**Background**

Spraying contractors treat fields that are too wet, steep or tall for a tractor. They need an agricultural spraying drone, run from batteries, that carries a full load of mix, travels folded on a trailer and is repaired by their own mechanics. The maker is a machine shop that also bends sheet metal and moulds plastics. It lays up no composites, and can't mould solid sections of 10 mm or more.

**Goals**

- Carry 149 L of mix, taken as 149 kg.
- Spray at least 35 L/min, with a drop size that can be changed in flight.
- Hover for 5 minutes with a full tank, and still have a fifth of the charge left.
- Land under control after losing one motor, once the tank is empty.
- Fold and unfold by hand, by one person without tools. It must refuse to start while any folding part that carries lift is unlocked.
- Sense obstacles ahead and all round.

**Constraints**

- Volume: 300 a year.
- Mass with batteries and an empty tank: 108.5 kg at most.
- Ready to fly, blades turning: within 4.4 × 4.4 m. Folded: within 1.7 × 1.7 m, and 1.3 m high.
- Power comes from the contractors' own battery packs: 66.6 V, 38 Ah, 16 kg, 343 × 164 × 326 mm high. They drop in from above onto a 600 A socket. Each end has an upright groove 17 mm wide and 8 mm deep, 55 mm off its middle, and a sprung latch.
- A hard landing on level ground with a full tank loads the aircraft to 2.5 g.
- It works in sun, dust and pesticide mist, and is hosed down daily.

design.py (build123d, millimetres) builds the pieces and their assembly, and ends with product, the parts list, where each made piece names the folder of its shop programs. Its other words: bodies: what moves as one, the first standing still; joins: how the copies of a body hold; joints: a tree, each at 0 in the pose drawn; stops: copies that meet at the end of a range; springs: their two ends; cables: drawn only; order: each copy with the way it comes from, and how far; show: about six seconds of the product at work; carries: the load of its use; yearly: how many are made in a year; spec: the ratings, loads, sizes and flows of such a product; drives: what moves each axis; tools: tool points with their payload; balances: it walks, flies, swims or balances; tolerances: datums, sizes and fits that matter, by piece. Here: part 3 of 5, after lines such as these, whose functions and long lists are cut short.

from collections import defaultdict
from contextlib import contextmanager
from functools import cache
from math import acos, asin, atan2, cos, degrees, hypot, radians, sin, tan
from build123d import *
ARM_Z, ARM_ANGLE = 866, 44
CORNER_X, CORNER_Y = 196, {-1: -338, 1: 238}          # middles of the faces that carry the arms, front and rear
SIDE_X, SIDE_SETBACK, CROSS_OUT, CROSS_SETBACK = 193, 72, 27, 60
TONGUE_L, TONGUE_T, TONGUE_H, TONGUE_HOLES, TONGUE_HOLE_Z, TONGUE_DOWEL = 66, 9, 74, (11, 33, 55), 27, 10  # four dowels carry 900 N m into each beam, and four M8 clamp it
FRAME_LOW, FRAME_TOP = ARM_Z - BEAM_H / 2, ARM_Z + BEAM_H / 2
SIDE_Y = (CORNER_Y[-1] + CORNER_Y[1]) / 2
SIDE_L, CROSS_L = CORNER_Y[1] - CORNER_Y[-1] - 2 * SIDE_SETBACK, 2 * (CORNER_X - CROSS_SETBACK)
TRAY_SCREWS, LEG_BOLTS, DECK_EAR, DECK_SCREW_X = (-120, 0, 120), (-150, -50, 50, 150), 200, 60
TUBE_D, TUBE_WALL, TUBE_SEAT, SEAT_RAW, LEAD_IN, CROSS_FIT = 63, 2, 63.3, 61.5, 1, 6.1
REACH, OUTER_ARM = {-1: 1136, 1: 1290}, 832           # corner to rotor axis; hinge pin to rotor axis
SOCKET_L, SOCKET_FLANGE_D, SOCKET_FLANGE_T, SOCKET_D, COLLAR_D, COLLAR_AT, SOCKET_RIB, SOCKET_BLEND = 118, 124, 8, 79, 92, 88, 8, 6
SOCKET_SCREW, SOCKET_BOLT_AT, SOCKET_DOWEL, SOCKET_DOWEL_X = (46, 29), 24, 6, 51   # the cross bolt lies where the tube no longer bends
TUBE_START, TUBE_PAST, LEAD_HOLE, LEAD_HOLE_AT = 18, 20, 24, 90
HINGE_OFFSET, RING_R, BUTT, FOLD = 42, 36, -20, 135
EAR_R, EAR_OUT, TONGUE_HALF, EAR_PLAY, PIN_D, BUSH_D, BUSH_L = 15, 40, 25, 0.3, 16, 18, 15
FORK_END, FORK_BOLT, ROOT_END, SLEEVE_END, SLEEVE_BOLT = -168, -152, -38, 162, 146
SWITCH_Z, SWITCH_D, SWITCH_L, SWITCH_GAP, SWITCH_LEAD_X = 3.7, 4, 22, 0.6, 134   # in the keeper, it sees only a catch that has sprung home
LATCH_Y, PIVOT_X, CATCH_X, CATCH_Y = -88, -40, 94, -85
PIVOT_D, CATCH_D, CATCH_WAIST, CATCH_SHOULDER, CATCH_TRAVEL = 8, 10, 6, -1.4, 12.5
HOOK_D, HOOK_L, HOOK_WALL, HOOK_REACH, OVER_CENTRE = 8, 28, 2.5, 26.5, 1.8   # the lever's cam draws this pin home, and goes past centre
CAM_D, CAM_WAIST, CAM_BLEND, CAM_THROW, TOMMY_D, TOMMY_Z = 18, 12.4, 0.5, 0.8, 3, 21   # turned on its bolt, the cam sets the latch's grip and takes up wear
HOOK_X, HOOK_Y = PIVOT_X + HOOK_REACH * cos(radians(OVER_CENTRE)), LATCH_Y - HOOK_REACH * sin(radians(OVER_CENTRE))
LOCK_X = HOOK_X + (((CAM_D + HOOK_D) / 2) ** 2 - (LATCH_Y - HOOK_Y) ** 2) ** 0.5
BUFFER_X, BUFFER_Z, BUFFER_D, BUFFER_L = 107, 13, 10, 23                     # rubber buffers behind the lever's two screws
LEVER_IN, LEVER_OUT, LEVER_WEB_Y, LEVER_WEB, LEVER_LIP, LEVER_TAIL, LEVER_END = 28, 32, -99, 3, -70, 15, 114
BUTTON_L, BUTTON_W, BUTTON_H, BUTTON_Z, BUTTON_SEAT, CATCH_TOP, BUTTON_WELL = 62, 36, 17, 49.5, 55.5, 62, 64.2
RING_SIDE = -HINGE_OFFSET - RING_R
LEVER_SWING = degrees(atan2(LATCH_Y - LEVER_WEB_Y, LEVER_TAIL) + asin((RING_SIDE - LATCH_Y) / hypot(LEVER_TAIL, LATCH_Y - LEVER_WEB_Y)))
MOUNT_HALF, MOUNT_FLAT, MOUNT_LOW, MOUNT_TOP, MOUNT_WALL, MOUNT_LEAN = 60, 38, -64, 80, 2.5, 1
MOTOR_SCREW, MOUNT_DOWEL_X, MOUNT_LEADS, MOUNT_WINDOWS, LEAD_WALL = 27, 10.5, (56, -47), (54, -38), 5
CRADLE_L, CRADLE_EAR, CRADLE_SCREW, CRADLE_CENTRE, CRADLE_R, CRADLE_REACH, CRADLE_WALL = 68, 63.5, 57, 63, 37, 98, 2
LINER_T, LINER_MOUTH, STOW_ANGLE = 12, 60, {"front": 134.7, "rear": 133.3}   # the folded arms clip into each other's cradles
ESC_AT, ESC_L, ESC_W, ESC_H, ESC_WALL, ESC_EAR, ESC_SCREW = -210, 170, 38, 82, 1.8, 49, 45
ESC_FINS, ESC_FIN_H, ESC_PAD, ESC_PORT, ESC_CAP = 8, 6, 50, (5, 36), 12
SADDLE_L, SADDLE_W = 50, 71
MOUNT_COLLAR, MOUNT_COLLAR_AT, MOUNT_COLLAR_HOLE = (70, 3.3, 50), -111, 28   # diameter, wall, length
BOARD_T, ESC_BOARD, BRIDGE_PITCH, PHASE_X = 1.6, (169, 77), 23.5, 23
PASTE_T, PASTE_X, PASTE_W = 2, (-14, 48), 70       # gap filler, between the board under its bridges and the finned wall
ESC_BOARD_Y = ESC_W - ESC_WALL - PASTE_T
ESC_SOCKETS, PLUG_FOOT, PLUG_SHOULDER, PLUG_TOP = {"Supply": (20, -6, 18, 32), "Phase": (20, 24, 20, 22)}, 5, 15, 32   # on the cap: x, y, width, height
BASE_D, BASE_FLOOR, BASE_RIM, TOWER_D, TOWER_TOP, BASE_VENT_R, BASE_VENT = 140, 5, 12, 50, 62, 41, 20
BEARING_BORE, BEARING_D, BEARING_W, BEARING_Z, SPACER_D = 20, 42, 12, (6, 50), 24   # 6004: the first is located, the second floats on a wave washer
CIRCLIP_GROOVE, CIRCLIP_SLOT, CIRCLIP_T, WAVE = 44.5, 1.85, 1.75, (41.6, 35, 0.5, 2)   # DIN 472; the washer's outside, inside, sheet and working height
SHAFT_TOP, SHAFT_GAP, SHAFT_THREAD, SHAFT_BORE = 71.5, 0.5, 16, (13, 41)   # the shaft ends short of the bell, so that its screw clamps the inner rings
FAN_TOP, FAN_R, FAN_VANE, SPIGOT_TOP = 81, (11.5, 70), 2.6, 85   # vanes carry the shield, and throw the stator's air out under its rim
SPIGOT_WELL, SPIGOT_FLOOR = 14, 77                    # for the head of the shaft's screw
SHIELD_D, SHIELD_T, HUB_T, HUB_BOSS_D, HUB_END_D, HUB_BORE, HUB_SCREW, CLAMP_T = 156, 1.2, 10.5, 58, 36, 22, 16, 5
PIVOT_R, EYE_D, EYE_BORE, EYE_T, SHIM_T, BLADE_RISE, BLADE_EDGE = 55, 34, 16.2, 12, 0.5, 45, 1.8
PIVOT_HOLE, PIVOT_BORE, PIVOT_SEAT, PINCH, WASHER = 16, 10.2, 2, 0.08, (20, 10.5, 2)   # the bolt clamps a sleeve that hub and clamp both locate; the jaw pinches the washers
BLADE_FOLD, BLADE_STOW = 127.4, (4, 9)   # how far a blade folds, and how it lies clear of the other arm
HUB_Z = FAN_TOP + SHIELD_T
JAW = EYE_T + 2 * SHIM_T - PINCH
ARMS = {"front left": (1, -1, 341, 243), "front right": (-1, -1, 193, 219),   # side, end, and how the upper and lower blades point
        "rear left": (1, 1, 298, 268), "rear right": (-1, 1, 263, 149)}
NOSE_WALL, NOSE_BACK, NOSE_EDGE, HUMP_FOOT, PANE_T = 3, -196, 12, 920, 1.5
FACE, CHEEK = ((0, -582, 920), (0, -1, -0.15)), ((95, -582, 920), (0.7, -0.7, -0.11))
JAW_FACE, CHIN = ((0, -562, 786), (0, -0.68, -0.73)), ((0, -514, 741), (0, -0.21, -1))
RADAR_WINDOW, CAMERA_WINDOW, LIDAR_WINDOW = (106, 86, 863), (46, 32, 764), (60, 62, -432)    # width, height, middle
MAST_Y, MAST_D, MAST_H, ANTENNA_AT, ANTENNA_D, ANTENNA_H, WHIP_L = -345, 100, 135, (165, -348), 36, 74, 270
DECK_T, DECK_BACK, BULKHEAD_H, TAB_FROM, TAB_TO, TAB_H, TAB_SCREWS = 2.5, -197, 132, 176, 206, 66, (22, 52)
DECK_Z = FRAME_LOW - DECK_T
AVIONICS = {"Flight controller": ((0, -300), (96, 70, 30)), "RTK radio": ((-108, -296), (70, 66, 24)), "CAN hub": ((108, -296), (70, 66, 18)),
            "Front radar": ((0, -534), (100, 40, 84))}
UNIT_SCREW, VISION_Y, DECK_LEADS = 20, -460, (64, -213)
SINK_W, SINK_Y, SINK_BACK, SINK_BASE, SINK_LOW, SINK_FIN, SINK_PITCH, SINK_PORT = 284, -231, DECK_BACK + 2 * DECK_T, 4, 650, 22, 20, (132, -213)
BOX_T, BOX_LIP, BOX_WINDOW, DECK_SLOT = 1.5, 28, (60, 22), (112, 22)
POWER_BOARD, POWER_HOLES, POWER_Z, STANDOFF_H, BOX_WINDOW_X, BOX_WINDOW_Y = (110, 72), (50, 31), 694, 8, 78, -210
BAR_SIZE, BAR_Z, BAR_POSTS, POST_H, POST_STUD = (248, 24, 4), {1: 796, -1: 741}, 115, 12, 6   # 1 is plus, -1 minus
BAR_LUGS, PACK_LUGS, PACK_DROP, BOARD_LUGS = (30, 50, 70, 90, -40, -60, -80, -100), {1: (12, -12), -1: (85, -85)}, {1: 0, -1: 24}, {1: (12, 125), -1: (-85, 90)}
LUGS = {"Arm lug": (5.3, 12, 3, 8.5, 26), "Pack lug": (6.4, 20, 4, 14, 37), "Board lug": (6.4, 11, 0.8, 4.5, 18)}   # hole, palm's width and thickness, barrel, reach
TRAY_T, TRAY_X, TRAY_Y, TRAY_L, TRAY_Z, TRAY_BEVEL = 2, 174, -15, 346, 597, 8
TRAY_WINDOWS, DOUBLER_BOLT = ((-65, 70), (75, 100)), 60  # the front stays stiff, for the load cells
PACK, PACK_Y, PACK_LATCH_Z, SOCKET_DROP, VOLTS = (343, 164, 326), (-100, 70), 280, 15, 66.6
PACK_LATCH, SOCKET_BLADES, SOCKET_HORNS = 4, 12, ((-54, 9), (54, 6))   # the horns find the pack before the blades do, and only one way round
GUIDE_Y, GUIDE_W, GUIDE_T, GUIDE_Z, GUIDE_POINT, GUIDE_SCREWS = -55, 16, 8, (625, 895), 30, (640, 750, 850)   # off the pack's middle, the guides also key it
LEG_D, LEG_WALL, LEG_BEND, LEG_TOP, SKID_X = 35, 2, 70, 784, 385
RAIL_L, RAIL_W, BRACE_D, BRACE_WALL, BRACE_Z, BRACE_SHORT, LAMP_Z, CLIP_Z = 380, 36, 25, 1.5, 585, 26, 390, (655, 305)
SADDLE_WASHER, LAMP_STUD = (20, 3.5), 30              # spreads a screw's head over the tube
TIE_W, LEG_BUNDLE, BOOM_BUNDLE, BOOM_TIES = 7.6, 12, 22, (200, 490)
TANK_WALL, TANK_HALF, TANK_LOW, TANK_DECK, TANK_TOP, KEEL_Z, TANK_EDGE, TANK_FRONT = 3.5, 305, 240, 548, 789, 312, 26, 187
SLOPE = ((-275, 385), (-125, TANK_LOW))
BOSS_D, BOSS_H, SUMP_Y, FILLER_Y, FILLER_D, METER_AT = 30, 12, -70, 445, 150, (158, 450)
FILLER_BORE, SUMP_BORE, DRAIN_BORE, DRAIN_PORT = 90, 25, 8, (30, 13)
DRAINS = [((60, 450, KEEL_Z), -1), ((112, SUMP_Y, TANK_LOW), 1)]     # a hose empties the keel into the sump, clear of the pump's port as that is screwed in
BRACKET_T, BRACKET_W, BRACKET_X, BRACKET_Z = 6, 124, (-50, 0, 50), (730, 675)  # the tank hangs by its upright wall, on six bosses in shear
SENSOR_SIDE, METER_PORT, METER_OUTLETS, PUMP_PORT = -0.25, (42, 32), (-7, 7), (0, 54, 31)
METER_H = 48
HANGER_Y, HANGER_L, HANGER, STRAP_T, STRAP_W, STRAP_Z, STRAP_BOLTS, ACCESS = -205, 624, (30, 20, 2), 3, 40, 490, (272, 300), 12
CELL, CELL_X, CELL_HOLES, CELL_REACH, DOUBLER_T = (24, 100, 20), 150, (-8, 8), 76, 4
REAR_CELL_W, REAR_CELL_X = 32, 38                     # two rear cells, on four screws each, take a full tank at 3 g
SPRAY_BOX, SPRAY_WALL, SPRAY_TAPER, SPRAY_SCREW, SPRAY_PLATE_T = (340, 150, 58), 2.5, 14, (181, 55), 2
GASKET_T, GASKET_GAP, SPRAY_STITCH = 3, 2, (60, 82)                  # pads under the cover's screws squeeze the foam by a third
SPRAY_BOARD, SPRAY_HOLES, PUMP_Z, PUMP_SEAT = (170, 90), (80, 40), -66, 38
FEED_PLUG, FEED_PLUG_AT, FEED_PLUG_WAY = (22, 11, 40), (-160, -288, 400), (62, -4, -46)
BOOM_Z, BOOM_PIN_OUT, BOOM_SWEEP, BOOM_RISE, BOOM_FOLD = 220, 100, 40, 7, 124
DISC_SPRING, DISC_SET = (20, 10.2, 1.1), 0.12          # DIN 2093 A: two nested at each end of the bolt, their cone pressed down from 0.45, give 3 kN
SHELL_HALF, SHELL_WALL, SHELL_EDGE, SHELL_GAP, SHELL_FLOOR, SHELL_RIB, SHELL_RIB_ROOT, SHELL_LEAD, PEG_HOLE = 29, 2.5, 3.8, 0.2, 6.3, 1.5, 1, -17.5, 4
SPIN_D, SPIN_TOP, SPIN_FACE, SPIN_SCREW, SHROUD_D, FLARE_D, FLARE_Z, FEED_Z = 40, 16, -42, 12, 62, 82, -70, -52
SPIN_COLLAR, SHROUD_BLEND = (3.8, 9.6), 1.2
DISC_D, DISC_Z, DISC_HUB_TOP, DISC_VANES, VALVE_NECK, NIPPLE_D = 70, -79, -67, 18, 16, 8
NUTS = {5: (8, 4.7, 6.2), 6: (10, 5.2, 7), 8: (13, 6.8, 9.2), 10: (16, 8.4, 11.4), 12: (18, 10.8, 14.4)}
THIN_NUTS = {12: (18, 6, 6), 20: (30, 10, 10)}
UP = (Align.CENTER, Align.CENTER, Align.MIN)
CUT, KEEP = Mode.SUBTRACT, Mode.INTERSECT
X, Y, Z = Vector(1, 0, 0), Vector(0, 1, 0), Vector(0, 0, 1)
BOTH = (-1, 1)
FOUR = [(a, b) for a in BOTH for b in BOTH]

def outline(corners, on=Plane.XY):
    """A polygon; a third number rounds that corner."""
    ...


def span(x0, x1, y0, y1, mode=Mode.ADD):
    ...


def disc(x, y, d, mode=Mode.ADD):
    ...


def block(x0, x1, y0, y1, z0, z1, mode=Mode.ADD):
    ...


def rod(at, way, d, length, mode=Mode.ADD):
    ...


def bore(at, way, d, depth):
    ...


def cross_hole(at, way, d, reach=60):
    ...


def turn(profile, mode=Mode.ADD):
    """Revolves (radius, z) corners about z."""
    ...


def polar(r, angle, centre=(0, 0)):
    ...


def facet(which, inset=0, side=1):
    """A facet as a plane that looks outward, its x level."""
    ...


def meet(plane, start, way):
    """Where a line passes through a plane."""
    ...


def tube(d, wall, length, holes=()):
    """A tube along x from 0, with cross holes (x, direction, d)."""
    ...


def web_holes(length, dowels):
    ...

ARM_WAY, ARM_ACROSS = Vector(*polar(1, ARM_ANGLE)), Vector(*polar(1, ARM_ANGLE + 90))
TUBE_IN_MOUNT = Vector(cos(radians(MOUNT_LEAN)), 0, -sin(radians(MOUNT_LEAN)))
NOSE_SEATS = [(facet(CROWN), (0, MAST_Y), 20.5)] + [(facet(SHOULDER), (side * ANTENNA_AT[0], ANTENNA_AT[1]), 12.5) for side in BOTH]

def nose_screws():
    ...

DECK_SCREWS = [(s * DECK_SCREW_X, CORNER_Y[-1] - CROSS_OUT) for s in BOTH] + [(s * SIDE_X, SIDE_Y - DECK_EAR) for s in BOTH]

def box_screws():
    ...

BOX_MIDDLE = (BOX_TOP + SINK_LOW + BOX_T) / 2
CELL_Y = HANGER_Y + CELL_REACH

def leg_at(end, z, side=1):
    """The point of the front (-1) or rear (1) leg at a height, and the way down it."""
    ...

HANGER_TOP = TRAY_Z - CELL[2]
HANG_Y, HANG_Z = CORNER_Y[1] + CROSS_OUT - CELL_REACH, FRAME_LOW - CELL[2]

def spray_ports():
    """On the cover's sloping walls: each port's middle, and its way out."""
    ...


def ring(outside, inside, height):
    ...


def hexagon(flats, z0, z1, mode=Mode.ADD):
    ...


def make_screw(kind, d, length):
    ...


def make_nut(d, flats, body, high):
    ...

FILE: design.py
def make_cased_unit(name):
    w, d, h = AVIONICS[name][1]
    with BuildPart() as part:
        Box(w, d, h, align=UP)
        fillet(part.edges().filter_by(Axis.Z), 6)
        chamfer(part.faces().sort_by(Axis.Z)[-1].edges(), 2)
        for side in BOTH:
            bore((side * UNIT_SCREW, 0, 0), Z, 4, 8)
        block(-w / 2 + 10, w / 2 - 10, d / 2, d / 2 + 4, 5, 13)   # sockets
    return part.part


def make_vision_unit():
    with BuildPart() as part:
        block(-30, 30, -38, 48, -58, 0)
        fillet(part.edges().filter_by(Axis.Z), 6)
        rod((0, -30, -32), facet(JAW_FACE).z_dir, 26, 34)
        rod((0, 26, -50), facet(CHIN).z_dir, 44, 32)
        for side in BOTH:
            bore((side * UNIT_SCREW, 0, 0), -Z, 4, 8)
    return part.part


def make_dome(d, height, stud):
    """A radome or antenna, on a hollow threaded stud."""
    with BuildPart() as part:
        turn([(stud / 4, -NOSE_WALL - THIN_NUTS[stud][2] - 3), (stud / 2, -NOSE_WALL - THIN_NUTS[stud][2] - 3), (stud / 2, 0), (d / 2, 0), (d / 2, 8), (d / 2 - 1, 8), (d / 2 - 2, height, d / 14), (0, height),
              (0, 0), (stud / 4, 0)])
    return part.part


def make_whip_aerial():
    with BuildPart() as part:
        turn([(0, 10), (3, 10), (3, 0), (12, 0), (13, 2), (13, 14), (6, 20), (6, 40), (3.5, 50), (3.5, WHIP_L - 2), (0, WHIP_L)])
    return part.part


def make_battery_pack():
    w, d, h = PACK
    with BuildPart() as part:
        Box(w, d, h, align=UP)
        fillet(part.edges().filter_by(Axis.Z), 14)
        chamfer(part.faces().sort_by(Axis.Z)[-1].edges(), 8)
        block(-60.5, 60.5, -20.5, 20.5, 0, 15.5, CUT)     # takes the socket; its contacts grip the blades
        with Locations((0, 0, 15.5)), GridLocations(8, 0, SOCKET_BLADES, 1):
            Box(2, 17, 21, align=UP, mode=CUT)
        for x, horn in SOCKET_HORNS:
            bore((x, 0, 0), Z, horn + 0.2, 50)
        for side in BOTH:
            slot, foot = GUIDE_W / 2 + 0.5, 12
            flare = [(slot + 10, foot), (slot, foot + GUIDE_POINT), (slot, GUIDE_Z[1] - TRAY_Z)]
            extrude(outline([(GUIDE_Y + y, z) for y, z in flare] + [(GUIDE_Y - y, z) for y, z in reversed(flare)], Plane.YZ.offset(side * w / 2)), GUIDE_T, both=True, mode=CUT)
            block(side * 120, side * w, -d, d, 0, 12, CUT)
            block(-70, 70, side * 14, side * 50, h - 30, h, CUT)      # handle
            extrude(outline([(side * w / 2, PACK_LATCH_Z - 12), (side * (TRAY_X - TRAY_T + PACK_LATCH), PACK_LATCH_Z - 0.2), (side * w / 2, PACK_LATCH_Z - 0.2)], Plane.XZ), 20, both=True)   # a sprung latch, which the handle draws back
    return part.part


def make_battery_socket():
    with BuildPart() as part:
        block(-60, 60, -20, 20, 0, 15.5)
        with Locations((0, 0, 15.5)), GridLocations(8, 0, SOCKET_BLADES, 1):
            Box(2, 16, 20, align=UP)
        for x, horn in SOCKET_HORNS:
            rod((x, 0, 15.5), Z, horn, 24)
            with Locations((x, 0, 39.5)):
                Cone(horn / 2, 1, 8, align=UP)
        block(-28, 28, -10, 10, -SOCKET_DROP - 8, 0)      # terminals
        for side in BOTH:
            bore((side * 48, 0, 0), Z, 5, 12)
    return part.part


def make_load_cell(w, across, hole):
    """Its fixed end lies against the frame at the origin; the load hangs toward -y."""
    _, length, h = CELL
    with BuildPart() as part:
        block(-w / 2, w / 2, 16 - length - 4, 16, -h, 0)
        block(-w, w, -length, -18, -2, 0, CUT)
        block(-w, w, 14 - CELL_REACH, 20, -h, 2 - h, CUT)
        for y in (-32, -46):
            cross_hole((0, y, -h / 2), X, 10)
        for x, y in [(x, y) for x in across for y in CELL_HOLES] + [(0, -CELL_REACH)]:
            cross_hole((x, y, 0), Z, hole)
    return part.part


def make_weld_boss():
    with BuildPart() as part:
        turn([(0, 0), (BOSS_D / 2, 0), (BOSS_D / 2, 3), (11, 5), (11, BOSS_H), (3, BOSS_H), (3, 1.5), (0, 1.5)])
    return part.part


def make_drain_elbow():
    reach, drop = DRAIN_PORT
    with BuildPart() as part:
        turn([(0, 0), (BOSS_D / 2, 0), (BOSS_D / 2, 3), (8, 5), (8, drop + 7, 2), (0, drop + 7)])
        rod((0, 0, drop), X, 11, reach)
        bore((0, 0, 0), Z, DRAIN_BORE, drop + 4)
        bore((0, 0, drop), X, 7, reach)
    return part.part


def make_filler_neck():
    r = FILLER_D / 2
    with BuildPart() as part:
        turn([(r - 7, 0), (r + 12, 0), (r + 12, 4), (r, 4), (r, 30), (r - 7, 30)])
    return part.part


def make_tank_lid():
    r = FILLER_D / 2
    with BuildPart() as part:
        turn([(0, 30), (r, 30), (r, 8), (r + 6, 8), (r + 6, 35, 4), (26, 36), (23, 54, 3), (0, 54)])
        with Locations((0, 0, 8)), PolarLocations(r + 19, 14):
            Cylinder(15, 40, align=UP, mode=CUT)
        with Locations((0, 0, 34)), PolarLocations(50, 3):     # vent valves
            Cylinder(8, 6, align=UP)
    return part.part


def make_sump_strainer():
    with BuildPart() as part:
        turn([(12.5, 0), (40, 0), (40, -5), (28, -8), (28, -30), (34, -36), (34, -96), (24, -102), (24, -116), (0, -116), (0, -92), (22, -92), (22, -40), (12.5, -30)])
        rod((-PUMP_SEAT, 0, PUMP_Z), X, 46, 2 * PUMP_SEAT)
        bore((0, 0, -40), -Z, 44, 52)
        cross_hole((0, 0, PUMP_Z), X, 32)
    return part.part


def make_pump_body():
    with BuildPart() as part:
        turn([(12.5, -14), (16, -14), (16, 0), (28, 0), (28, 12), (40, 16), (40, 46), (32, 50), (32, 86), (35, 86), (35, 98, 3), (0, 98), (0, 80), (4.1, 80), (4.1, 40), (33, 40), (33, 22), (12.5, 22)])
        rod(PUMP_PORT, -Y, 16, 24)
        bore(PUMP_PORT, -Y, 11, 30)
    return part.part


def make_pump_impeller():
    with BuildPart() as part:
        turn([(0, 30), (4, 30), (4, 35), (30, 35), (30, 39.5), (4, 39.5), (4, 79.8), (0, 79.8)])
        with Locations((0, 0, 24)), PolarLocations(19, 6):
            Box(20, 2, 11, align=UP, rotation=(0, 0, 25))
    return part.part


def make_flow_meter():
    with BuildPart() as part:
        turn([(0, -9), (3, -9), (3, 0), (20, 0), (27, 8), (27, METER_H, 6), (0, METER_H)])
        rod((0, 0, METER_PORT[1]), Y, 16, METER_PORT[0])
        for x in METER_OUTLETS:
            rod((x, 0, METER_PORT[1]), -Y, 11, METER_PORT[0])
            bore((x, 0, METER_PORT[1]), -Y, 7, METER_PORT[0])
        rod((0, -4, METER_PORT[1]), Y, 11, METER_PORT[0] + 4, CUT)
    return part.part


def make_level_sensor():
    with BuildPart() as part:
        turn([(0, -9), (3, -9), (3, 0), (18, 0), (24, 10), (24, METER_H, 18), (0, METER_H)])
    return part.part


def make_lamp_body():
    """Its saddle sits on the leg, which runs along y, and its stud goes through."""
    with BuildPart() as part:
        with BuildSketch(Plane.XY.offset(28)):
            RectangleRounded(66, 108, 12)
        extrude(amount=26)
        block(-15, 15, -30, 30, 8, 28)
        cross_hole((0, 0, 0), Y, LEG_D)
        rod((0, 0, 20), -Z, 6, 20 + LAMP_STUD)
        with Locations((0, 0, 28)), GridLocations(44, 0, 2, 1), GridLocations(7, 0, 2, 1):
            Box(2, 84, 14)
    return part.part


def make_lamp_glass():
    with BuildPart() as part:
        with BuildSketch(Plane.XY.offset(54)):
            RectangleRounded(60, 100, 10)
        extrude(amount=6, taper=25)
        block(-0.8, 0.8, -50, 50, 59, 60, CUT)     # the seam between its two lenses
    return part.part


def make_saddle_washer():
    """On a leg that runs along y."""
    d, t = SADDLE_WASHER
    with BuildPart() as part:
        rod((0, 0, 0), Z, d, LEG_D / 2 + t)
        cross_hole((0, 0, 0), Y, LEG_D)
        cross_hole((0, 0, 0), Z, 6.4)
    return part.part


def make_cable_tie(d, bundle):
    """Round a tube along z, and the leads that lie along its +x side."""
    def loop(grow):
        with BuildSketch() as sketch:
            Circle(d / 2 + grow)
            disc(d / 2 + bundle / 2 - 2, 0, bundle + 2 * grow)
            make_hull()
        return sketch.sketch
    with BuildPart() as part:
        extrude(loop(1.6), TIE_W / 2, both=True)
        block(-d / 2 - 7.6, -d / 2 - 1, -6, 6, -6, 6)
        extrude(loop(0), TIE_W, both=True, mode=CUT)
        cross_hole((0, 0, 0), Z, d)
    return part.part


def make_grommet(hole, wall):
    """Its groove holds a wall that lies under z = 0."""
    r = hole / 2
    with BuildPart() as part:
        turn([(r - 2, 1.5, 0.7), (r + 2, 1.5, 0.7), (r + 2, 0), (r, 0), (r, -wall), (r + 1.2, -wall), (r, -wall - 1.5), (r - 2, -wall - 1.5)])
    return part.part


def make_slot_grommet(w, h, wall):
    """Its groove holds a wall that lies above z = 0."""
    with BuildPart() as part:
        for grow, z0, z1, mode in ((1.2, -1.2, 0, Mode.ADD), (0, 0, wall, Mode.ADD), (1.2, wall, wall + 1.2, Mode.ADD), (-1.5, -1.2, wall + 1.2, CUT)):
            with BuildSketch(Plane.XY.offset(z0)):
                RectangleRounded(w + 2 * grow, h + 2 * grow, h / 2 - 1 + grow)
            extrude(amount=z1 - z0, mode=mode)
    return part.part


def make_lead_bush():
    """Lines the hole for the latch switch's lead, through sleeve and tube."""
    r, deep = SWITCH_D / 2 - 0.05, RING_R - TUBE_D / 2 + TUBE_WALL
    with BuildPart() as part:
        turn([(r - 0.6, -deep), (r, -deep), (r, 0), (r + 1.5, 0), (r + 1.5, 1), (r - 0.6, 1)])
    return part.part


def make_tube_grommet():
    """As it lies in the wall of an arm tube, which runs along x."""
    with BuildPart() as part:
        rod((0, 0, 0), Z, LEAD_HOLE + 3, TUBE_D)
        add(Pos(-20, 0, 0) * tube(TUBE_D + 3, TUBE_WALL + 3, 40), mode=KEEP)
        add(Pos(-20, 0, 0) * tube(TUBE_D, TUBE_WALL, 40, [(20, Z, LEAD_HOLE)]), mode=CUT)
        bore((0, 0, 0), Z, LEAD_HOLE - 3, TUBE_D)
    return part.part


def make_hinge_pin():
    r, shoulder = PIN_D / 2 - 0.02, -2 * EAR_OUT
    with BuildPart() as part:
        turn([(0, 11), (11, 11), (12, 10), (12, 0), (r, 0), (r, shoulder), (6, shoulder), (6, shoulder - 17), (5, shoulder - 18), (0, shoulder - 18)])
        hexagon(8, 5, 11, CUT)
    return part.part


def make_latch_switch():
    with BuildPart() as part:
        rod((0, 0, 0), -Z, SWITCH_D, SWITCH_L)
        chamfer(part.edges(), 0.4)
    return part.part


def make_lever_buffer():
    with BuildPart() as part:
        rod((0, 0, 0), Z, BUFFER_D, BUFFER_L)
        bore((0, 0, 0), Z, 4, 7)
    return part.part


def make_wave_washer():
    """At its working height."""
    outside, inside, t, high = WAVE

    def wave(d):
        return Edge.make_spline([(*polar(d / 2, angle), (high - t) / 2 * (1 + cos(radians(3 * angle)))) for angle in range(0, 360, 10)], periodic=True)

    with BuildPart() as part:
        extrude(Face.make_surface_from_curves(wave(inside), wave(outside)), t, dir=Z)
    return part.part


def make_circlip():
    r = CIRCLIP_GROOVE / 2
    with BuildPart() as part:
        with BuildSketch():
            Circle(r)
            disc(0, -0.8, 2 * r - 6.6, CUT)
            span(-8.5, 8.5, 5.9 - r, 2 - r)
            span(-3.5, 3.5, 0, -r, CUT)
            for side in BOTH:
                disc(side * 6, 3.9 - r, 2.5, CUT)
        extrude(amount=CIRCLIP_T)
    return part.part


def make_disc_spring():
    """As set."""
    outside, inside, t = DISC_SPRING
    with BuildPart() as part:
        turn([(outside / 2, 0), (outside / 2, t), (inside / 2, t + DISC_SET), (inside / 2, DISC_SET)])
    return part.part

def plug_nose(name):
    """One corner is cut off, as the key."""
    w, h = (size / 2 - 1.5 for size in ESC_SOCKETS[name][2:])
    with BuildPart() as part:
        extrude(outline([(-w, -h, 1), (w, -h, 1), (w, h - 4), (w - 4, h), (-w, h, 1)], Plane.XY.offset(PLUG_FOOT)), PLUG_SHOULDER - PLUG_FOOT)
    return part.part


def make_panel_socket(name):
    """Its flange lies inside the controller's cap."""
    w, h = ESC_SOCKETS[name][2:]
    with BuildPart() as part:
        for grow, z0, z1 in ((0, 1, PLUG_SHOULDER), (1.2, ESC_CAP - 3.5, ESC_CAP - 2)):
            with BuildSketch(Plane.XY.offset(z0)):
                RectangleRounded(w + 2 * grow, h + 2 * grow, 2 + grow)
            extrude(amount=z1 - z0)
        add(plug_nose(name), mode=CUT)
    return part.part


def make_lead_plug(name):
    w, h = ESC_SOCKETS[name][2:]
    with BuildPart() as part:
        with BuildSketch(Plane.XY.offset(PLUG_SHOULDER)):
            RectangleRounded(w, h, 2)
        extrude(amount=PLUG_TOP - PLUG_SHOULDER)
        chamfer(part.faces().sort_by(Axis.Z)[-1].edges(), 1.5)
        add(plug_nose(name))
        block(w / 2, w / 2 + 2, -4, 4, ESC_CAP + 0.5, PLUG_TOP - 5)     # its latch
    return part.part


def make_gap_filler():
    with BuildPart() as part:
        block(*PASTE_X, -PASTE_W / 2, PASTE_W / 2, -PASTE_T, 0)
    return part.part


def make_feed_plug():
    """Both halves, mated."""
    w, t, length = FEED_PLUG
    with BuildPart() as part:
        extrude(outline([(-w / 2, -t / 2, 1), (w / 2, -t / 2, 4), (w / 2, t / 2, 4), (-w / 2, t / 2, 1)]), length / 2, both=True)
        for side in BOTH:
            block(-w, w, side * (t / 2 - 0.6), side * t, -0.4, 0.4, CUT)
    return part.part


def make_cable_lug(hole, palm, t, barrel, reach):
    """Its eye lies on z = 0; the lead leaves toward +y."""
    neck = palm / 2 + 2
    with BuildPart() as part:
        with BuildSketch():
            Circle(palm / 2)
            add(outline([(-palm / 2, 0), (palm / 2, 0), (barrel / 2 - 0.5, neck + 3), (0.5 - barrel / 2, neck + 3)]))
            Circle(hole / 2, mode=CUT)
        extrude(amount=t)
        rod((0, neck, barrel / 2 + 0.1), Y, barrel, reach - neck)
    return part.part


def make_atomizer_motor():
    r, (low, high) = SPIN_D / 2, SPIN_COLLAR
    with BuildPart() as part:
        turn([(0, SPIN_TOP - 1), (r, SPIN_TOP - 1, 2), (r, high), (r + 2, high), (r + 2, low), (r, low), (r, SPIN_FACE), (4.05, SPIN_FACE), (4.05, -4), (0, -4)])
        for side in BOTH:
            bore((0, side * SPIN_SCREW, SPIN_FACE), Z, 3, 7)
    return part.part


def make_atomizer_shaft():
    with BuildPart() as part:
        turn([(0, -4.05), (4, -4.05), (4, DISC_HUB_TOP), (3, DISC_HUB_TOP), (3, DISC_Z + 2), (0, DISC_Z + 2)])
        block(2.5, 5, -5, 5, DISC_Z, DISC_HUB_TOP, CUT)
        bore((0, 0, DISC_Z + 2), Z, 4, 9)
    return part.part


def make_feed_nipple():
    """Its barb sits behind the shroud's wall, and its outlet pours onto the middle of the disc."""
    with BuildPart() as part:
        turn([(0, -21), (3.5, -21), (3.8, -7), (4.3, -3.4), (4.04, -3.4), (4.04, 0), (6.5, 0), (6.5, 5), (5, 5), (5, 10), (6, 10), (4.5, 20), (2.5, 20), (2.5, -19.5), (0, -19.5)])
        bore((0, 0, -17), X, 4.5, 5)
    return part.part


VALVE_OUTLET = Vector(sin(radians(25)), 0, -cos(radians(25)))


def make_drip_valve():
    with BuildPart() as part:
        turn([(0, 6), (11, 6), (11, SHELL_WALL + 0.8), (VALVE_NECK / 2, SHELL_WALL + 0.8), (VALVE_NECK / 2, -0.2), (15, -0.2), (15, -24, 4), (0, -24)])
        for way, length in ((-X, 34), (VALVE_OUTLET, 26)):
            rod((0, 0, -13), way, 11, length)
        for way in (-X, VALVE_OUTLET):
            bore(way * -2 - Z * 13, way, 7, 40)
    return part.part


# ---- Where everything goes, in the order of assembly ----

PLACES, BODIES, JOINS, JOINTS, STOPS, SPRINGS, DRIVES, CABLES = defaultdict(list), defaultdict(list, frame=[]), [], [], [], [], [], []
STEPS, STANDARD, DOWELS = [[]], {}, set()
# Except for the latch bolts and hinge pins, screws are stainless A4-80. Those in tapped metal are set with threadlocker, and dowels with retaining compound
# Bolts across a tube are fitted shear pins, which their lock nuts hold snug. Lugs are sleeved, boards coated, grommets filled and the power box's
# seams bedded with silicone, and the leads sleeved in braid where they cross a hinge


def xyz(vector):
    return [round(v, 4) for v in vector]


def spot(at, *point):
    return (at * Pos(*point)).position


def heading(at, way):
    return spot(at, *way) - at.position


def facing(at, way):
    return Plane(at, z_dir=way).location


def place(piece, at, body="frame"):
    PLACES[piece].append(at)
    BODIES[body].append(f"{piece}-{len(PLACES[piece])}")
    return BODIES[body][-1]


def step(copies, way, travel):
    last = STEPS[-1][-1] if STEPS[-1] else {}
    alike = last.get("put", [""])[0].rpartition("-")[0] == copies[0].rpartition("-")[0] != ""
    if alike and last.get("from") == xyz(way) and last["travel"] == travel:
        last["put"] += copies
    else:
        STEPS[-1].append({"put": copies, "from": xyz(way), "travel": travel})


def put(piece, at, body="frame", way=Z, travel=40, join=None):
    """Adds a copy, which comes from a direction of its own frame; join is (how, other copies)."""
    copy = place(piece, at, body)
    step([copy], heading(at, way), travel)
    if join:
        JOINS.extend([copy, other, join[0]] for other in join[1:])
    return copy


def put_unit(at, *parts, way=Z, travel=40):
    """Adds the parts (piece, body) of one bought unit together."""
    copies = [place(piece, at, body) for piece, body in parts]
    STEPS[-1].append({"put": copies, "from": xyz(heading(at, way)), "travel": travel})
    return copies


@contextmanager
def group(name, way, travel):
    STEPS.append([])
    yield
    steps = STEPS.pop()
    STEPS[-1] += [{"group": name, "steps": steps}, {"put": ["@" + name], "from": xyz(way), "travel": travel}]


def screw(kind, d, length, at, body="frame"):
    size = f"{d}x{length}" if kind == "Tapping screw" else f"M{d}x{length}"
    STANDARD[f"{kind} {size}"] = {"Cap screw": "ISO4762 ", "Button screw": "ISO7380 ", "Tapping screw": "TAPPING "}[kind] + size, (make_screw, kind, d, length)
    return put(f"{kind} {size}", at, body, travel=length + 12)


def nut(d, at, body="frame", thin=False):
    name, standard, sizes = (f"Thin nut M{d}", "ISO4035", THIN_NUTS[d]) if thin else (f"Lock nut M{d}", "ISO7040", NUTS[d])
    STANDARD[name] = f"{standard} M{d}", (make_nut, d, *sizes)
    return put(name, at, body, travel=sizes[2] + 10)


def bolt(kind, d, length, at, grip, body="frame"):
    screw(kind, d, length, at, body)
    nut(d, at * Pos(0, 0, -grip) * FLIP, body)


def dowel(d, length, at, body, *into):
    DOWELS.add((d, length))
    return put(f"Dowel {d}x{length}", at, body, travel=length + 5, join=("press", *into))


def tie(piece, at, body, held):
    copy = place(piece, at, body)
    STEPS[-1].append({"put": [copy], "in_place": "tied"})
    JOINS.append([copy, held, "tie"])


def joint(name, on, moves, at, way=Z, kind="hinge", **more):
    JOINTS.append({"name": name, "type": kind, "on": on, "moves": moves, "at": xyz(at.position), "axis": xyz(heading(at, way)), **more})


def stop(name, value, *between):
    STOPS.append({"joint": name, "at": value, "between": list(between)})


FLIP = Rot(180, 0, 0)


def corner_at(side, end):
    return Pos(side * CORNER_X, CORNER_Y[end], ARM_Z) * {(1, 1): Rot(0, 0, 0), (1, -1): FLIP, (-1, 1): Rot(0, 180, 0), (-1, -1): Rot(0, 0, 180)}[side, end]


def fit_frame():
    def cross_member(end):
        at = Pos(0, CORNER_Y[end] + end * CROSS_OUT, ARM_Z) * Rot(0, 0, 90 - 90 * end)
        member = put("Cross beam", at)
        for side in BOTH:
            corners[side, end] = put("Corner block", corner_at(side, end), way=X, travel=TONGUE_L + 5)
        web_screws(member, at, CROSS_L)

    def web_screws(member, at, length):
        for hole in web_holes(length, False):
            screw("Button screw", 8, 12, at * facing(hole, Y))
        for hole in web_holes(length, True):     # reamed through both once the frame is square
            x, y, _ = spot(at, *hole)
            dowel(TONGUE_DOWEL, 12, at * facing(hole, Y) * Pos(0, 0, -12), "frame", member, corners[1 if x > 0 else -1, 1 if y > SIDE_Y else -1])

    corners = {}
    cross_member(-1)
    sides = {side: Pos(side * SIDE_X, SIDE_Y, ARM_Z) * Rot(0, 0, -90 * side) for side in BOTH}
    members = [put("Side beam", at, way=-side * X, travel=TONGUE_L + 5) for side, at in sides.items()]
    with group("rear member", Y, TONGUE_L + 5):
        cross_member(1)
    for member, at in zip(members, sides.values()):
        web_screws(member, at, SIDE_L)
    return corners


def on_bar(pole, x, above):
    """On a bus bar's free face; y points up."""
    return Plane((x, SINK_Y + POST_H + BAR_SIZE[2] + above, BAR_Z[pole]), x_dir=-X, z_dir=Y).location


def fit_lugs(d, length, at, *lugs):
    """Bolts lugs, each turned by its angle, to a bus bar."""
    high = 0
    for lug, turned in lugs:
        put(lug, at * Pos(0, 0, high) * Rot(0, 0, turned))
        high += LUGS[lug][2]
    bolt("Button screw", d, length, at * Pos(0, 0, high), high + BAR_SIZE[2])


def fit_electrics():
    deck = put("Avionics deck", Pos(0, 0, DECK_Z), way=-Z, travel=BULKHEAD_H + 20)
    for side in BOTH:
        put("Deck grommet", Pos(side * DECK_LEADS[0], DECK_LEADS[1], DECK_Z), way=-Z, travel=10, join=("snap", deck))
    for x, y in DECK_SCREWS:
        screw("Button screw", 6, 10, Pos(x, y, DECK_Z) * FLIP)
    for name, ((x, y), _) in AVIONICS.items():
        put(name, Pos(x, y, FRAME_LOW), travel=100)
        for side in BOTH:
            screw("Button screw", 4, 8, Pos(x + side * UNIT_SCREW, y, DECK_Z) * FLIP)
    put("Vision unit", Pos(0, VISION_Y, DECK_Z), way=-Z)
    for side in BOTH:
        screw("Button screw", 4, 8, Pos(side * UNIT_SCREW, VISION_Y, FRAME_LOW))
    back = Pos(0, SINK_Y, POWER_Z) * Rot(-90, 0, 0)
    with group("power box", -Z, 60):
        put("Heat sink", Pos())
        for a, b in FOUR:
            put("Board standoff", back * Pos(a * POWER_HOLES[0], b * POWER_HOLES[1], 0))
        put("Power board", back * Pos(0, 0, STANDOFF_H))
        for a, b in FOUR:
            screw("Cap screw", 3, 6, back * Pos(a * POWER_HOLES[0], b * POWER_HOLES[1], STANDOFF_H + BOARD_T))
        for pole in BOTH:
            for side in BOTH:
                put("Bar insulator", on_bar(pole, side * BAR_POSTS, -BAR_SIZE[2] - POST_H))
            with group(f"bus bar {pole}", Y, 50):
                put("Plus bar" if pole > 0 else "Minus bar", on_bar(pole, 0, -BAR_SIZE[2]))
                for x in BAR_LUGS:
                    fit_lugs(5, 14, on_bar(pole, pole * x, 0), ("Arm lug", 0))
                for x in PACK_LUGS[pole]:
                    fit_lugs(6, 16, on_bar(pole, x, 0) * Pos(0, -PACK_DROP[pole], 0), ("Pack lug", 180), *[("Board lug", BOARD_LUGS[pole][1])] * (x == BOARD_LUGS[pole][0]))
            for side in BOTH:
                screw("Button screw", 5, 10, on_bar(pole, side * BAR_POSTS, 0))
        with group("box cover", -Z, 200):
            cover, wall = put("Power box cover", Pos(0, 0, SINK_LOW - BOX_T)), Pos(0, SINK_BACK + GASKET_GAP, BOX_MIDDLE) * Rot(90, 0, 0)
            for piece in ("Power box gasket", "Power box liner"):
                put(piece, wall, travel=10, join=("glue", cover))
        for x in (-BOX_WINDOW_X, 0, BOX_WINDOW_X):
            put("Cover grommet", Pos(x, BOX_WINDOW_Y, SINK_LOW - BOX_T), way=-Z, travel=10, join=("snap", cover))
        for side in BOTH:
            screw("Button screw", 5, 12, Pos(side * SINK_PORT[0], SINK_PORT[1], SINK_LOW - BOX_T) * FLIP)
    for side in BOTH:
        screw("Button screw", 5, 12, Pos(side * SINK_PORT[0], SINK_PORT[1], FRAME_LOW))
    for x, z in box_screws():
        screw("Button screw", 4, 10, facing((x, SINK_BACK + GASKET_GAP + BOX_T, z), Y))


def fit_battery_bay():
    with group("battery bay", Z, 330):
        tray = put("Battery tray", Pos(0, TRAY_Y, TRAY_Z))
        for side in BOTH:
            for y in PACK_Y:
                guide = Plane((side * (TRAY_X - TRAY_T), y + GUIDE_Y, GUIDE_Z[0]), x_dir=-side * Y, z_dir=-side * X).location
                put("Pack guide", guide)
                for z in GUIDE_SCREWS:
                    screw("Tapping screw", 2.9, 9.5, guide * Pos(0, z - GUIDE_Z[0], -TRAY_T) * FLIP)
    for side in BOTH:
        for y in TRAY_SCREWS:
            screw("Button screw", 6, 10, Pos(side * SIDE_X, SIDE_Y + y, FRAME_TOP + TRAY_T))
    for y in PACK_Y:
        put("Battery socket", Pos(0, y, TRAY_Z + TRAY_T))
        for side in BOTH:
            screw("Button screw", 5, 12, Pos(side * 48, y, TRAY_Z) * FLIP)
    return tray


def fit_nose():
    with group("nose", -Y, 420):
        shell = put("Nose shell", Pos())
        for name, which, point, way in (("Radar pane", FACE, (0, 0, RADAR_WINDOW[2]), Y), ("Camera pane", JAW_FACE, (0, 0, CAMERA_WINDOW[2]), Y), ("LiDAR pane", CHIN, (0, LIDAR_WINDOW[2], 0), Z)):
            inside = facet(which, NOSE_WALL + PANE_T)
            put(name, Plane(meet(inside, point, way), inside.x_dir, inside.z_dir).location, way=-Z, travel=30, join=("glue", shell))
        for side in BOTH:
            inside = facet(CHEEK, NOSE_WALL + PANE_T, side)
            put("Vent grille", Plane(meet(inside, (side * 132, 0, 854), Y), inside.x_dir, inside.z_dir).location, way=-Z, travel=30, join=("glue", shell))
        for name, (seat, at, d) in zip(("Scanning radar", "RTK antenna", "RTK antenna"), NOSE_SEATS):
            foot = facing(meet(seat, (*at, 0), Z), seat.z_dir)
            put(name, foot)
            nut(int(d), foot * Pos(0, 0, -NOSE_WALL) * FLIP, thin=True)
    for at in nose_screws():
        screw("Tapping screw", 4.2, 9.5, at)


def arm_frames(side, end):
    """The root, the hinge pin, the tube between the rotors, and the mount; and 1 if the arm folds anticlockwise."""
    root = Pos(side * CORNER_X, CORNER_Y[end], ARM_Z) * Rot(0, 0, degrees(atan2(end * ARM_WAY.Y, side * ARM_WAY.X)))
    hand, tip = -side * end, root * Pos(REACH[end], 0, 0)
    return root, root * Pos(REACH[end] - OUTER_ARM, hand * HINGE_OFFSET, 0), tip, tip * Rot(0, -MOUNT_LEAN, 0), hand


def motor_seats(mount):
    return {"upper": mount * Pos(0, 0, MOUNT_TOP), "lower": mount * Pos(0, 0, MOUNT_LOW) * FLIP}


def controller_at(tip, side):
    return tip * Pos(ESC_AT, 0, 0) * Rot(90 - 90 * side, 0, 0) * Pos(0, SADDLE_W / 2, 0)


def board_at(case):
    return case * Pos(0, ESC_BOARD_Y, 0) * Rot(90, 0, 0)


def cover_at(case, end):
    return case * Plane((end * ESC_L / 2, 0, 0), x_dir=Y, z_dir=end * X).location


def port_at(cap, name):
    return cap * Pos(*ESC_SOCKETS[name][:2], 0)


def switch_at(pin, hand):
    return pin * facing((CATCH_X + CATCH_D / 2 + SWITCH_GAP, hand * CATCH_Y, -SWITCH_Z), -X)


def fit_arm(name, side, end):
    root, pin, tip, mount, hand = arm_frames(side, end)
    hinge, arm, lever, catch = pin * Rot(90 - 90 * hand, 0, 0), f"{name} arm", f"{name} lever", f"{name} catch"
    flange = root * Plane((0, 0, 0), x_dir=Y, z_dir=X).location
    for across in BOTH:
        dowel(SOCKET_DOWEL, 16, flange * Pos(across * SOCKET_DOWEL_X, 0, -9), "frame", CORNERS[side, end])
    socket = put("Arm socket", flange)
    for a, b in FOUR:
        screw("Cap screw", 8, 25, flange * Pos(a * SOCKET_SCREW[0], b * SOCKET_SCREW[1], SOCKET_FLANGE_T))
    stub = put("Front root tube" if end < 0 else "Rear root tube", root * Pos(SOCKET_FLANGE_T, 0, 0), way=X, travel=SOCKET_L, join=("glue", socket))
    bolt("Cap screw", 6, 90, root * Pos(SOCKET_BOLT_AT, 0, SOCKET_D / 2), SOCKET_D)
    fork = put("Hinge fork", hinge, way=X, travel=130, join=("glue", stub))
    cross_bolt = pin * Pos(FORK_BOLT, -hand * HINGE_OFFSET, RING_R)
    if end < 0:
        screw("Cap screw", 6, 80, cross_bolt)
        put("Whip aerial", cross_bolt * Pos(0, 0, -2 * RING_R) * FLIP)
    else:
        bolt("Cap screw", 6, 80, cross_bolt, 2 * RING_R)

    with group(arm, heading(root, X), 80):
        sleeve = put("Hinge sleeve", hinge, arm)
        hook = dowel(HOOK_D, HOOK_L, pin * Pos(HOOK_X, hand * HOOK_Y, -HOOK_L / 2), arm, sleeve)
        put("Latch switch", switch_at(pin, hand), arm, -Z, SWITCH_L, ("glue", sleeve))
        for level in (pin, pin * FLIP):
            put("Hinge bush", level * Pos(0, 0, TONGUE_HALF - BUSH_L), arm, join=("press", sleeve))
        spar = put("Arm tube", tip * Pos(TUBE_START - OUTER_ARM, 0, 0), arm, X, SLEEVE_END, ("glue", sleeve))
        bolt("Cap screw", 6, 80, pin * Pos(SLEEVE_BOLT, -hand * HINGE_OFFSET, RING_R), 2 * RING_R, arm)
        put("Lead bush", hinge * facing((SWITCH_LEAD_X, RING_SIDE, 0), -Y), arm, travel=10, join=("glue", sleeve))
        put("Controller saddle", tip * Pos(ESC_AT, 0, 0), arm, X, 290, ("glue", spar))
        put("Mount collar", tip * Pos(MOUNT_COLLAR_AT, 0, 0), arm, X, 150, ("glue", spar))
        pod = put("Motor mount", mount, arm, TUBE_IN_MOUNT, 100, ("glue", spar))
        for turned, z in zip((Rot(90, 0, 0), Rot(-90, 0, 0)), MOUNT_LEADS):
            put("Tube grommet", tip * Pos(-LEAD_HOLE_AT, 0, 0) * turned, arm, travel=15, join=("snap", spar))
            put("Mount grommet", mount * facing((-MOUNT_HALF, 0, z), -X), arm, travel=10, join=("snap", pod))
        dowel(5, 55, mount * Pos(MOUNT_DOWEL_X, 0, MOUNT_TOP - 55), arm, pod)
        cradle = mount * Plane((0, -side * MOUNT_HALF, 0), x_dir=-side * Y, z_dir=-side * X).location
        put("Cradle liner", cradle * Pos(CRADLE_CENTRE, 0, -LINER_T / 2), arm, X, join=("glue", put("Arm cradle", cradle, arm, X)))
        for level in BOTH:
            screw("Cap screw", 5, 10, cradle * facing((3, level * CRADLE_SCREW, 0), X), arm)
    put("Hinge pin", pin * Pos(0, 0, EAR_OUT), travel=110)
    nut(12, pin * Pos(0, 0, -EAR_OUT) * FLIP)

    def on_latch(x, z):
        return pin * Pos(x, hand * LATCH_Y, z)

    def on_catch(z):
        return pin * Pos(CATCH_X, hand * CATCH_Y, z)

    with group(lever, heading(hinge, -Y), 50):
        handle = put("Latch lever", hinge, lever)
        cam = put("Latch cam", hinge * Pos(LOCK_X, LATCH_Y, 0), lever, Y)
        through = on_latch(LOCK_X, LEVER_OUT) * Pos(0, hand * CAM_THROW, 0)
        put("Latch bolt", through, lever, travel=92)
        nut(6, through * Pos(0, 0, -2 * LEVER_OUT) * FLIP, lever)
        for level in BOTH:
            seat = hinge * facing((BUFFER_X, LEVER_WEB_Y, level * BUFFER_Z), Y)
            put("Lever buffer", seat, lever)
            screw("Button screw", 4, 8, seat * FLIP * Pos(0, 0, LEVER_WEB), lever)
    dowel(PIVOT_D, 65, on_latch(PIVOT_X, -32.5), lever, handle)
    plunger = put("Catch bolt", on_catch(0), catch, -Z, 110)
    spring = put("Catch spring", on_catch(LEVER_OUT), lever)
    button = put("Catch button", on_catch(0) * Rot(0, 0, 90 - 90 * hand), catch)
    screw("Button screw", 4, 8, on_catch(BUTTON_WELL), catch)
    SPRINGS.append({"copy": spring, "from": [lever, xyz(on_catch(LEVER_OUT).position)], "to": [catch, xyz(on_catch(BUTTON_SEAT).position)]})

    for across in BOTH:
        case = controller_at(tip, across)
        with group(f"{name} controller {across}", heading(case, Y), 40):
            shell = put("Controller case", case, arm)
            card = put("Controller board", board_at(case), arm, X, ESC_L + 5, ("glue", shell))   # coated; the caps are sealed with silicone
            filler = place("Gap filler", board_at(case), arm)
            STEPS[-1].append({"put": [filler], "in_place": "poured"})
            JOINS.extend([filler, other, "glue"] for other in (card, shell))
            put("Red lens" if end < 0 else "Green lens", cover_at(case, -1), arm)
            with group(f"{name} cap {across}", heading(case, X), 20):
                cap = put("Controller cap", cover_at(case, 1), arm)
                ports = {port: put(f"{port} socket", port_at(cover_at(case, 1), port), arm, -Z, 25, ("glue", cap)) for port in ESC_SOCKETS}
            for way, level in FOUR:
                screw("Cap screw", 3, 20, cover_at(case, way) * Pos(ESC_PORT[0], level * ESC_PORT[1], ESC_CAP), arm)
        for level in BOTH:
            screw("Cap screw", 4, 10, case * facing((0, 3, level * ESC_SCREW), Y), arm)
        for port, mate in ports.items():
            put(f"{port} plug", port_at(cover_at(case, 1), port), arm, travel=14, join=("press", mate))

    stowed = {}
    for (level, seat), azimuth, sense in zip(motor_seats(mount).items(), ARMS[name][2:], (-hand, hand)):
        turned = (azimuth - degrees(atan2(end * ARM_WAY.Y, side * ARM_WAY.X))) * (1 if level == "upper" else -1)
        stowed |= fit_rotor(f"{name} {level}", arm, seat, turned, sense, level == "upper", -side)

    # The cam holds the arm open; folded, the cradles' liners hold it
    joint(f"{name} fold", "frame", arm, hinge, range=[0, FOLD], holds_by=[cam, hook], after={f"{name} safety": CATCH_TRAVEL, f"{name} latch": LEVER_SWING, **stowed})
    joint(f"{name} latch", "frame", lever, on_latch(PIVOT_X, 0), -hand * Z, range=[0, LEVER_SWING], holds_by=[plunger, sleeve], after={f"{name} safety": CATCH_TRAVEL})
    # The catch's bolt can also turn in the lever; the spring's friction keeps the button straight
    joint(f"{name} safety", lever, catch, on_catch(0), -Z, "slide", range=[0, CATCH_TRAVEL])
    for value in (0, FOLD):
        stop(f"{name} fold", value, sleeve, fork)
    for value in (0, LEVER_SWING):
        stop(f"{name} latch", value, handle, fork)
    stop(f"{name} safety", 0, plunger, handle)
    stop(f"{name} safety", CATCH_TRAVEL, button, handle)
    return stowed


def fit_rotor(name, arm, seat, turned, sense, upper, away):
    """A motor and its propeller; sense is 1 if it turns anticlockwise from above. Gives the joint values that lay its blades along the arm."""
    rotor, spun, flip = f"{name} rotor", seat * Rot(0, 0, turned), 1 if upper else -1
    with group(f"{name} bearings", heading(seat, Z), 30):
        base = put("Motor base", seat, arm)
        put("Motor grommet", seat * Pos(-BASE_VENT_R, 0, BASE_FLOOR), arm, travel=10, join=("snap", base))
        rings = ("Bearing outer ring", arm), ("Bearing inner ring", rotor)
        located, inner = put_unit(seat * Pos(0, 0, BEARING_Z[0]), *rings, way=-Z, travel=25)
        put("Bore circlip", seat * Pos(0, 0, BEARING_Z[0] - CIRCLIP_T), arm, -Z, 15, ("snap", base))
        shaft = put("Motor shaft", spun, rotor, -Z, SHAFT_TOP + 5, ("press", inner))
        put("Bearing spacer", seat * Pos(0, 0, BEARING_Z[0] + BEARING_W), rotor, travel=60)
        put("Wave washer", seat * Pos(0, 0, BEARING_Z[1] - WAVE[3]), arm, travel=30)
        _, inner = put_unit(seat * Pos(0, 0, BEARING_Z[1]), *rings, travel=25)
        JOINS.extend([[located, base, "press"], [shaft, inner, "press"]])
    for a, b in FOUR:
        screw("Cap screw", 6, 16, seat * Pos(a * MOTOR_SCREW, b * MOTOR_SCREW, BASE_FLOOR), arm)
    stator = put("Stator", seat, arm, travel=70, join=("glue", base))
    with group(f"{name} bell", heading(seat, Z), 70):
        bell = put("Motor bell", spun, rotor)
        magnets = put("Magnet ring", spun, rotor, -Z, 50, ("glue", bell))
    screw("Cap screw", 8, 20, spun * Pos(0, 0, SPIGOT_FLOOR), rotor)
    put("Rotor shield", spun * Pos(0, 0, FAN_TOP), rotor)
    hub = put("Blade hub", spun * Pos(0, 0, HUB_Z), rotor)
    pivots = [spun * Rot(0, 0, 180 * k) * Pos(PIVOT_R, 0, HUB_Z + HUB_T) for k in (0, 1)]
    square = (90 - turned + 90) % 180 - 90
    stowed = {f"{name} spin": square * sense * flip}
    for k, pivot in enumerate(pivots):
        blade, fold_name = f"{name} blade {k + 1}", f"{name} blade fold {k + 1}"
        put("Pivot sleeve", pivot * Pos(0, 0, -PIVOT_SEAT), rotor)
        shim = put("Friction washer", pivot * Pos(0, 0, -PINCH / 4), rotor)
        eye, piece = pivot * Pos(0, 0, JAW / 2) * Rot(90 - 90 * flip, 0, 0), "CCW blade" if sense > 0 else "CW blade"
        with group(blade, heading(pivot, Z), 40):
            back = put(piece, eye, blade)
            face = put(f"{piece} face", eye, blade, -Z, join=("glue", back))
        put("Friction washer", pivot * Pos(0, 0, JAW - SHIM_T + PINCH / 4), rotor)
        joint(fold_name, rotor, blade, pivot, range=[-BLADE_FOLD, BLADE_FOLD], holds_by=[shim, face if upper else back])
        across = 1 if sin(radians(turned + square + 180 * k)) > 0 else -1
        stowed[fold_name] = across * 90 + away * flip * BLADE_STOW[across * flip == away]
    put("Blade clamp", spun * Pos(0, 0, HUB_Z + HUB_T + JAW), rotor)
    for a, b in FOUR:
        screw("Button screw", 6, 40, spun * Pos(a * HUB_SCREW, b * HUB_SCREW, HUB_Z + HUB_T + JAW + CLAMP_T), rotor)
    for pivot in pivots:
        STANDARD["Washer M10"] = "ISO7089 M10", (ring, *WASHER)
        put("Washer M10", pivot * Pos(0, 0, JAW + CLAMP_T), rotor)
        screw("Button screw", 10, 30, pivot * Pos(0, 0, JAW + CLAMP_T + WASHER[2]), rotor)
    joint(f"{name} spin", arm, rotor, seat, Z * sense * flip)
    DRIVES.append({"joint": f"{name} spin", "by": [stator, magnets], "rated": 30, "peak": 48, "speed": 10500, "brake": False})   # the controllers stop at 1750 rpm
    return stowed


(SLOPE_Y0, SLOPE_Z0), (SLOPE_Y1, SLOPE_Z1) = SLOPE
SPRAY_SEAT = Plane((0, (SLOPE_Y0 + SLOPE_Y1) / 2, (SLOPE_Z0 + SLOPE_Z1) / 2), x_dir=X, z_dir=(0, SLOPE_Z1 - SLOPE_Z0, SLOPE_Y0 - SLOPE_Y1)).location
SPRAY_LID = SPRAY_SEAT * Pos(0, 0, BOSS_H + SPRAY_PLATE_T + GASKET_GAP)
SUMP = Pos(0, SUMP_Y, TANK_LOW)
FEED_JOIN = Plane(FEED_PLUG_AT, x_dir=Vector(FEED_PLUG_WAY).cross(Y), z_dir=FEED_PLUG_WAY).location


def pump_at(side):
    return SUMP * Plane((side * PUMP_SEAT, 0, PUMP_Z), x_dir=-side * Z, z_dir=side * X).location


def meter_at(side):
    return Pos(side * METER_AT[0], METER_AT[1], KEEL_Z - BOSS_H) * FLIP


def drain_at(at, way):
    return Plane(at, x_dir=way * Y, z_dir=-Z).location


def rear_cell_at(side):
    return Pos(side * REAR_CELL_X, CORNER_Y[1] + CROSS_OUT, FRAME_LOW)


def fit_tank():
    for side in BOTH:
        put("Load cell", Pos(side * CELL_X, CELL_Y, TRAY_Z), way=-Z)
        put("Tray doubler", Pos(side * CELL_X, CELL_Y, TRAY_Z + TRAY_T))
        for y in CELL_HOLES:
            screw("Button screw", 6, 16, Pos(side * CELL_X, CELL_Y + y, TRAY_Z + TRAY_T + DOUBLER_T))
        bolt("Button screw", 6, 14, Pos(side * CELL_X, CELL_Y + DOUBLER_BOLT, TRAY_Z + TRAY_T + DOUBLER_T), TRAY_T + DOUBLER_T)
    put("Tank hanger", Pos(0, HANGER_Y, HANGER_TOP - HANGER[1] / 2), way=-Z)
    for side in BOTH:
        screw("Button screw", 6, 14, Pos(side * CELL_X, HANGER_Y, HANGER_TOP - HANGER[2]) * FLIP)
    for side in BOTH:
        put("Tank strap", Pos(0, HANGER_Y, HANGER_TOP) * Rot(0, 0, 90 - 90 * side))
        for x in STRAP_BOLTS:
            bolt("Button screw", 6, 14, Pos(side * x, HANGER_Y, HANGER_TOP - HANGER[2]) * FLIP, HANGER[2] + STRAP_T)
    for side in BOTH:
        put("Rear load cell", rear_cell_at(side), way=-Z)
        for x in CELL_HOLES:
            for y in CELL_HOLES:
                screw("Cap screw", 6, 25, rear_cell_at(side) * Pos(x, y, 2 - CELL[2]) * FLIP)

    with group("tank", -Z, 300):
        tank = put("Tank", Pos())
        hung = [facing((x, TANK_FRONT, z), -Y) for x in BRACKET_X for z in BRACKET_Z]
        seats = [facing((side * TANK_HALF, HANGER_Y, STRAP_Z), side * X) for side in BOTH] + hung
        seats += [SPRAY_SEAT * Pos(a * SPRAY_SCREW[0], b * SPRAY_SCREW[1], 0) for a, b in FOUR] + [meter_at(side) * Pos(0, 0, -BOSS_H) for side in (-1, SENSOR_SIDE, 1)]
        for seat in seats:
            put("Weld boss", seat, join=("weld", tank))     # spin welded, like the neck and the strainer
        for drain in DRAINS:
            put("Drain elbow", drain_at(*drain), join=("weld", tank))
        put("Filler neck", Pos(0, FILLER_Y, TANK_TOP), join=("weld", tank))
        put("Sump strainer", SUMP, way=-Z, join=("weld", tank))
        put("Tank lid", Pos(0, FILLER_Y, TANK_TOP))
        for side, name in ((1, "left pump"), (-1, "right pump")):
            DRIVES.append({"joint": name, "by": put_unit(pump_at(side), ("Pump body", "frame"), ("Pump impeller", f"{name} impeller")), "rated": 0.2, "peak": 0.4, "speed": 54000, "brake": False})
            joint(name, "frame", f"{name} impeller", pump_at(side))
            put("Flow meter", meter_at(side))
        put("Level sensor", meter_at(SENSOR_SIDE))
        with group("spray box", heading(SPRAY_SEAT, Z), 30):
            base = put("Spray box plate", SPRAY_SEAT * Pos(0, 0, BOSS_H))
            posts = [SPRAY_SEAT * Pos(a * SPRAY_HOLES[0], b * SPRAY_HOLES[1], BOSS_H) for a, b in FOUR]
            for at in posts:
                put("Clinch standoff", at, way=-Z, join=("press", base))
            put("Spray board", SPRAY_SEAT * Pos(0, 0, BOSS_H + STANDOFF_H))
            for at in posts:
                screw("Cap screw", 3, 6, at * Pos(0, 0, STANDOFF_H + BOARD_T))
            put("Spray box gasket", SPRAY_LID * Pos(0, 0, -GASKET_GAP), join=("glue", base))
        cover = put("Spray box cover", SPRAY_LID, travel=60)
        for port in spray_ports():
            put("Box grommet", SPRAY_LID * facing(*port), travel=10, join=("snap", cover))
        for a, b in FOUR:
            screw("Button screw", 6, 16, SPRAY_LID * Pos(a * SPRAY_SCREW[0], b * SPRAY_SCREW[1], SPRAY_WALL))
        for a, b in FOUR:
            screw("Tapping screw", 2.9, 9.5, SPRAY_LID * Pos(a * SPRAY_STITCH[0], b * SPRAY_STITCH[1], SPRAY_WALL))
        put("Tank bracket", Pos(), way=-Y)
        for seat in hung:
            screw("Button screw", 6, 14, seat * Pos(0, 0, BOSS_H + BRACKET_T))
    for side in BOTH:
        screw("Button screw", 6, 12, facing((side * (TANK_HALF + BOSS_H + STRAP_T), HANGER_Y, STRAP_Z), side * X))
        bolt("Cap screw", 6, 35, Pos(side * REAR_CELL_X, HANG_Y, FRAME_LOW - 2), CELL[2] - 2 + BRACKET_T)
    put("Feed plug", FEED_JOIN, way=Y)
    return tank

def tee_at(end, side):
    at, down = leg_at(end, BRACE_Z if end < 0 else BOOM_Z, side)
    return Plane(at, x_dir=side * X, z_dir=down.cross(side * X)).location


def knuckle_at(side):
    return Pos(tee_at(1, side).position + X * side * BOOM_PIN_OUT)


def boom_at(side):
    return knuckle_at(side) * Rot(0, 0, 90 - side * (90 - BOOM_SWEEP)) * Rot(0, -BOOM_RISE, 0)
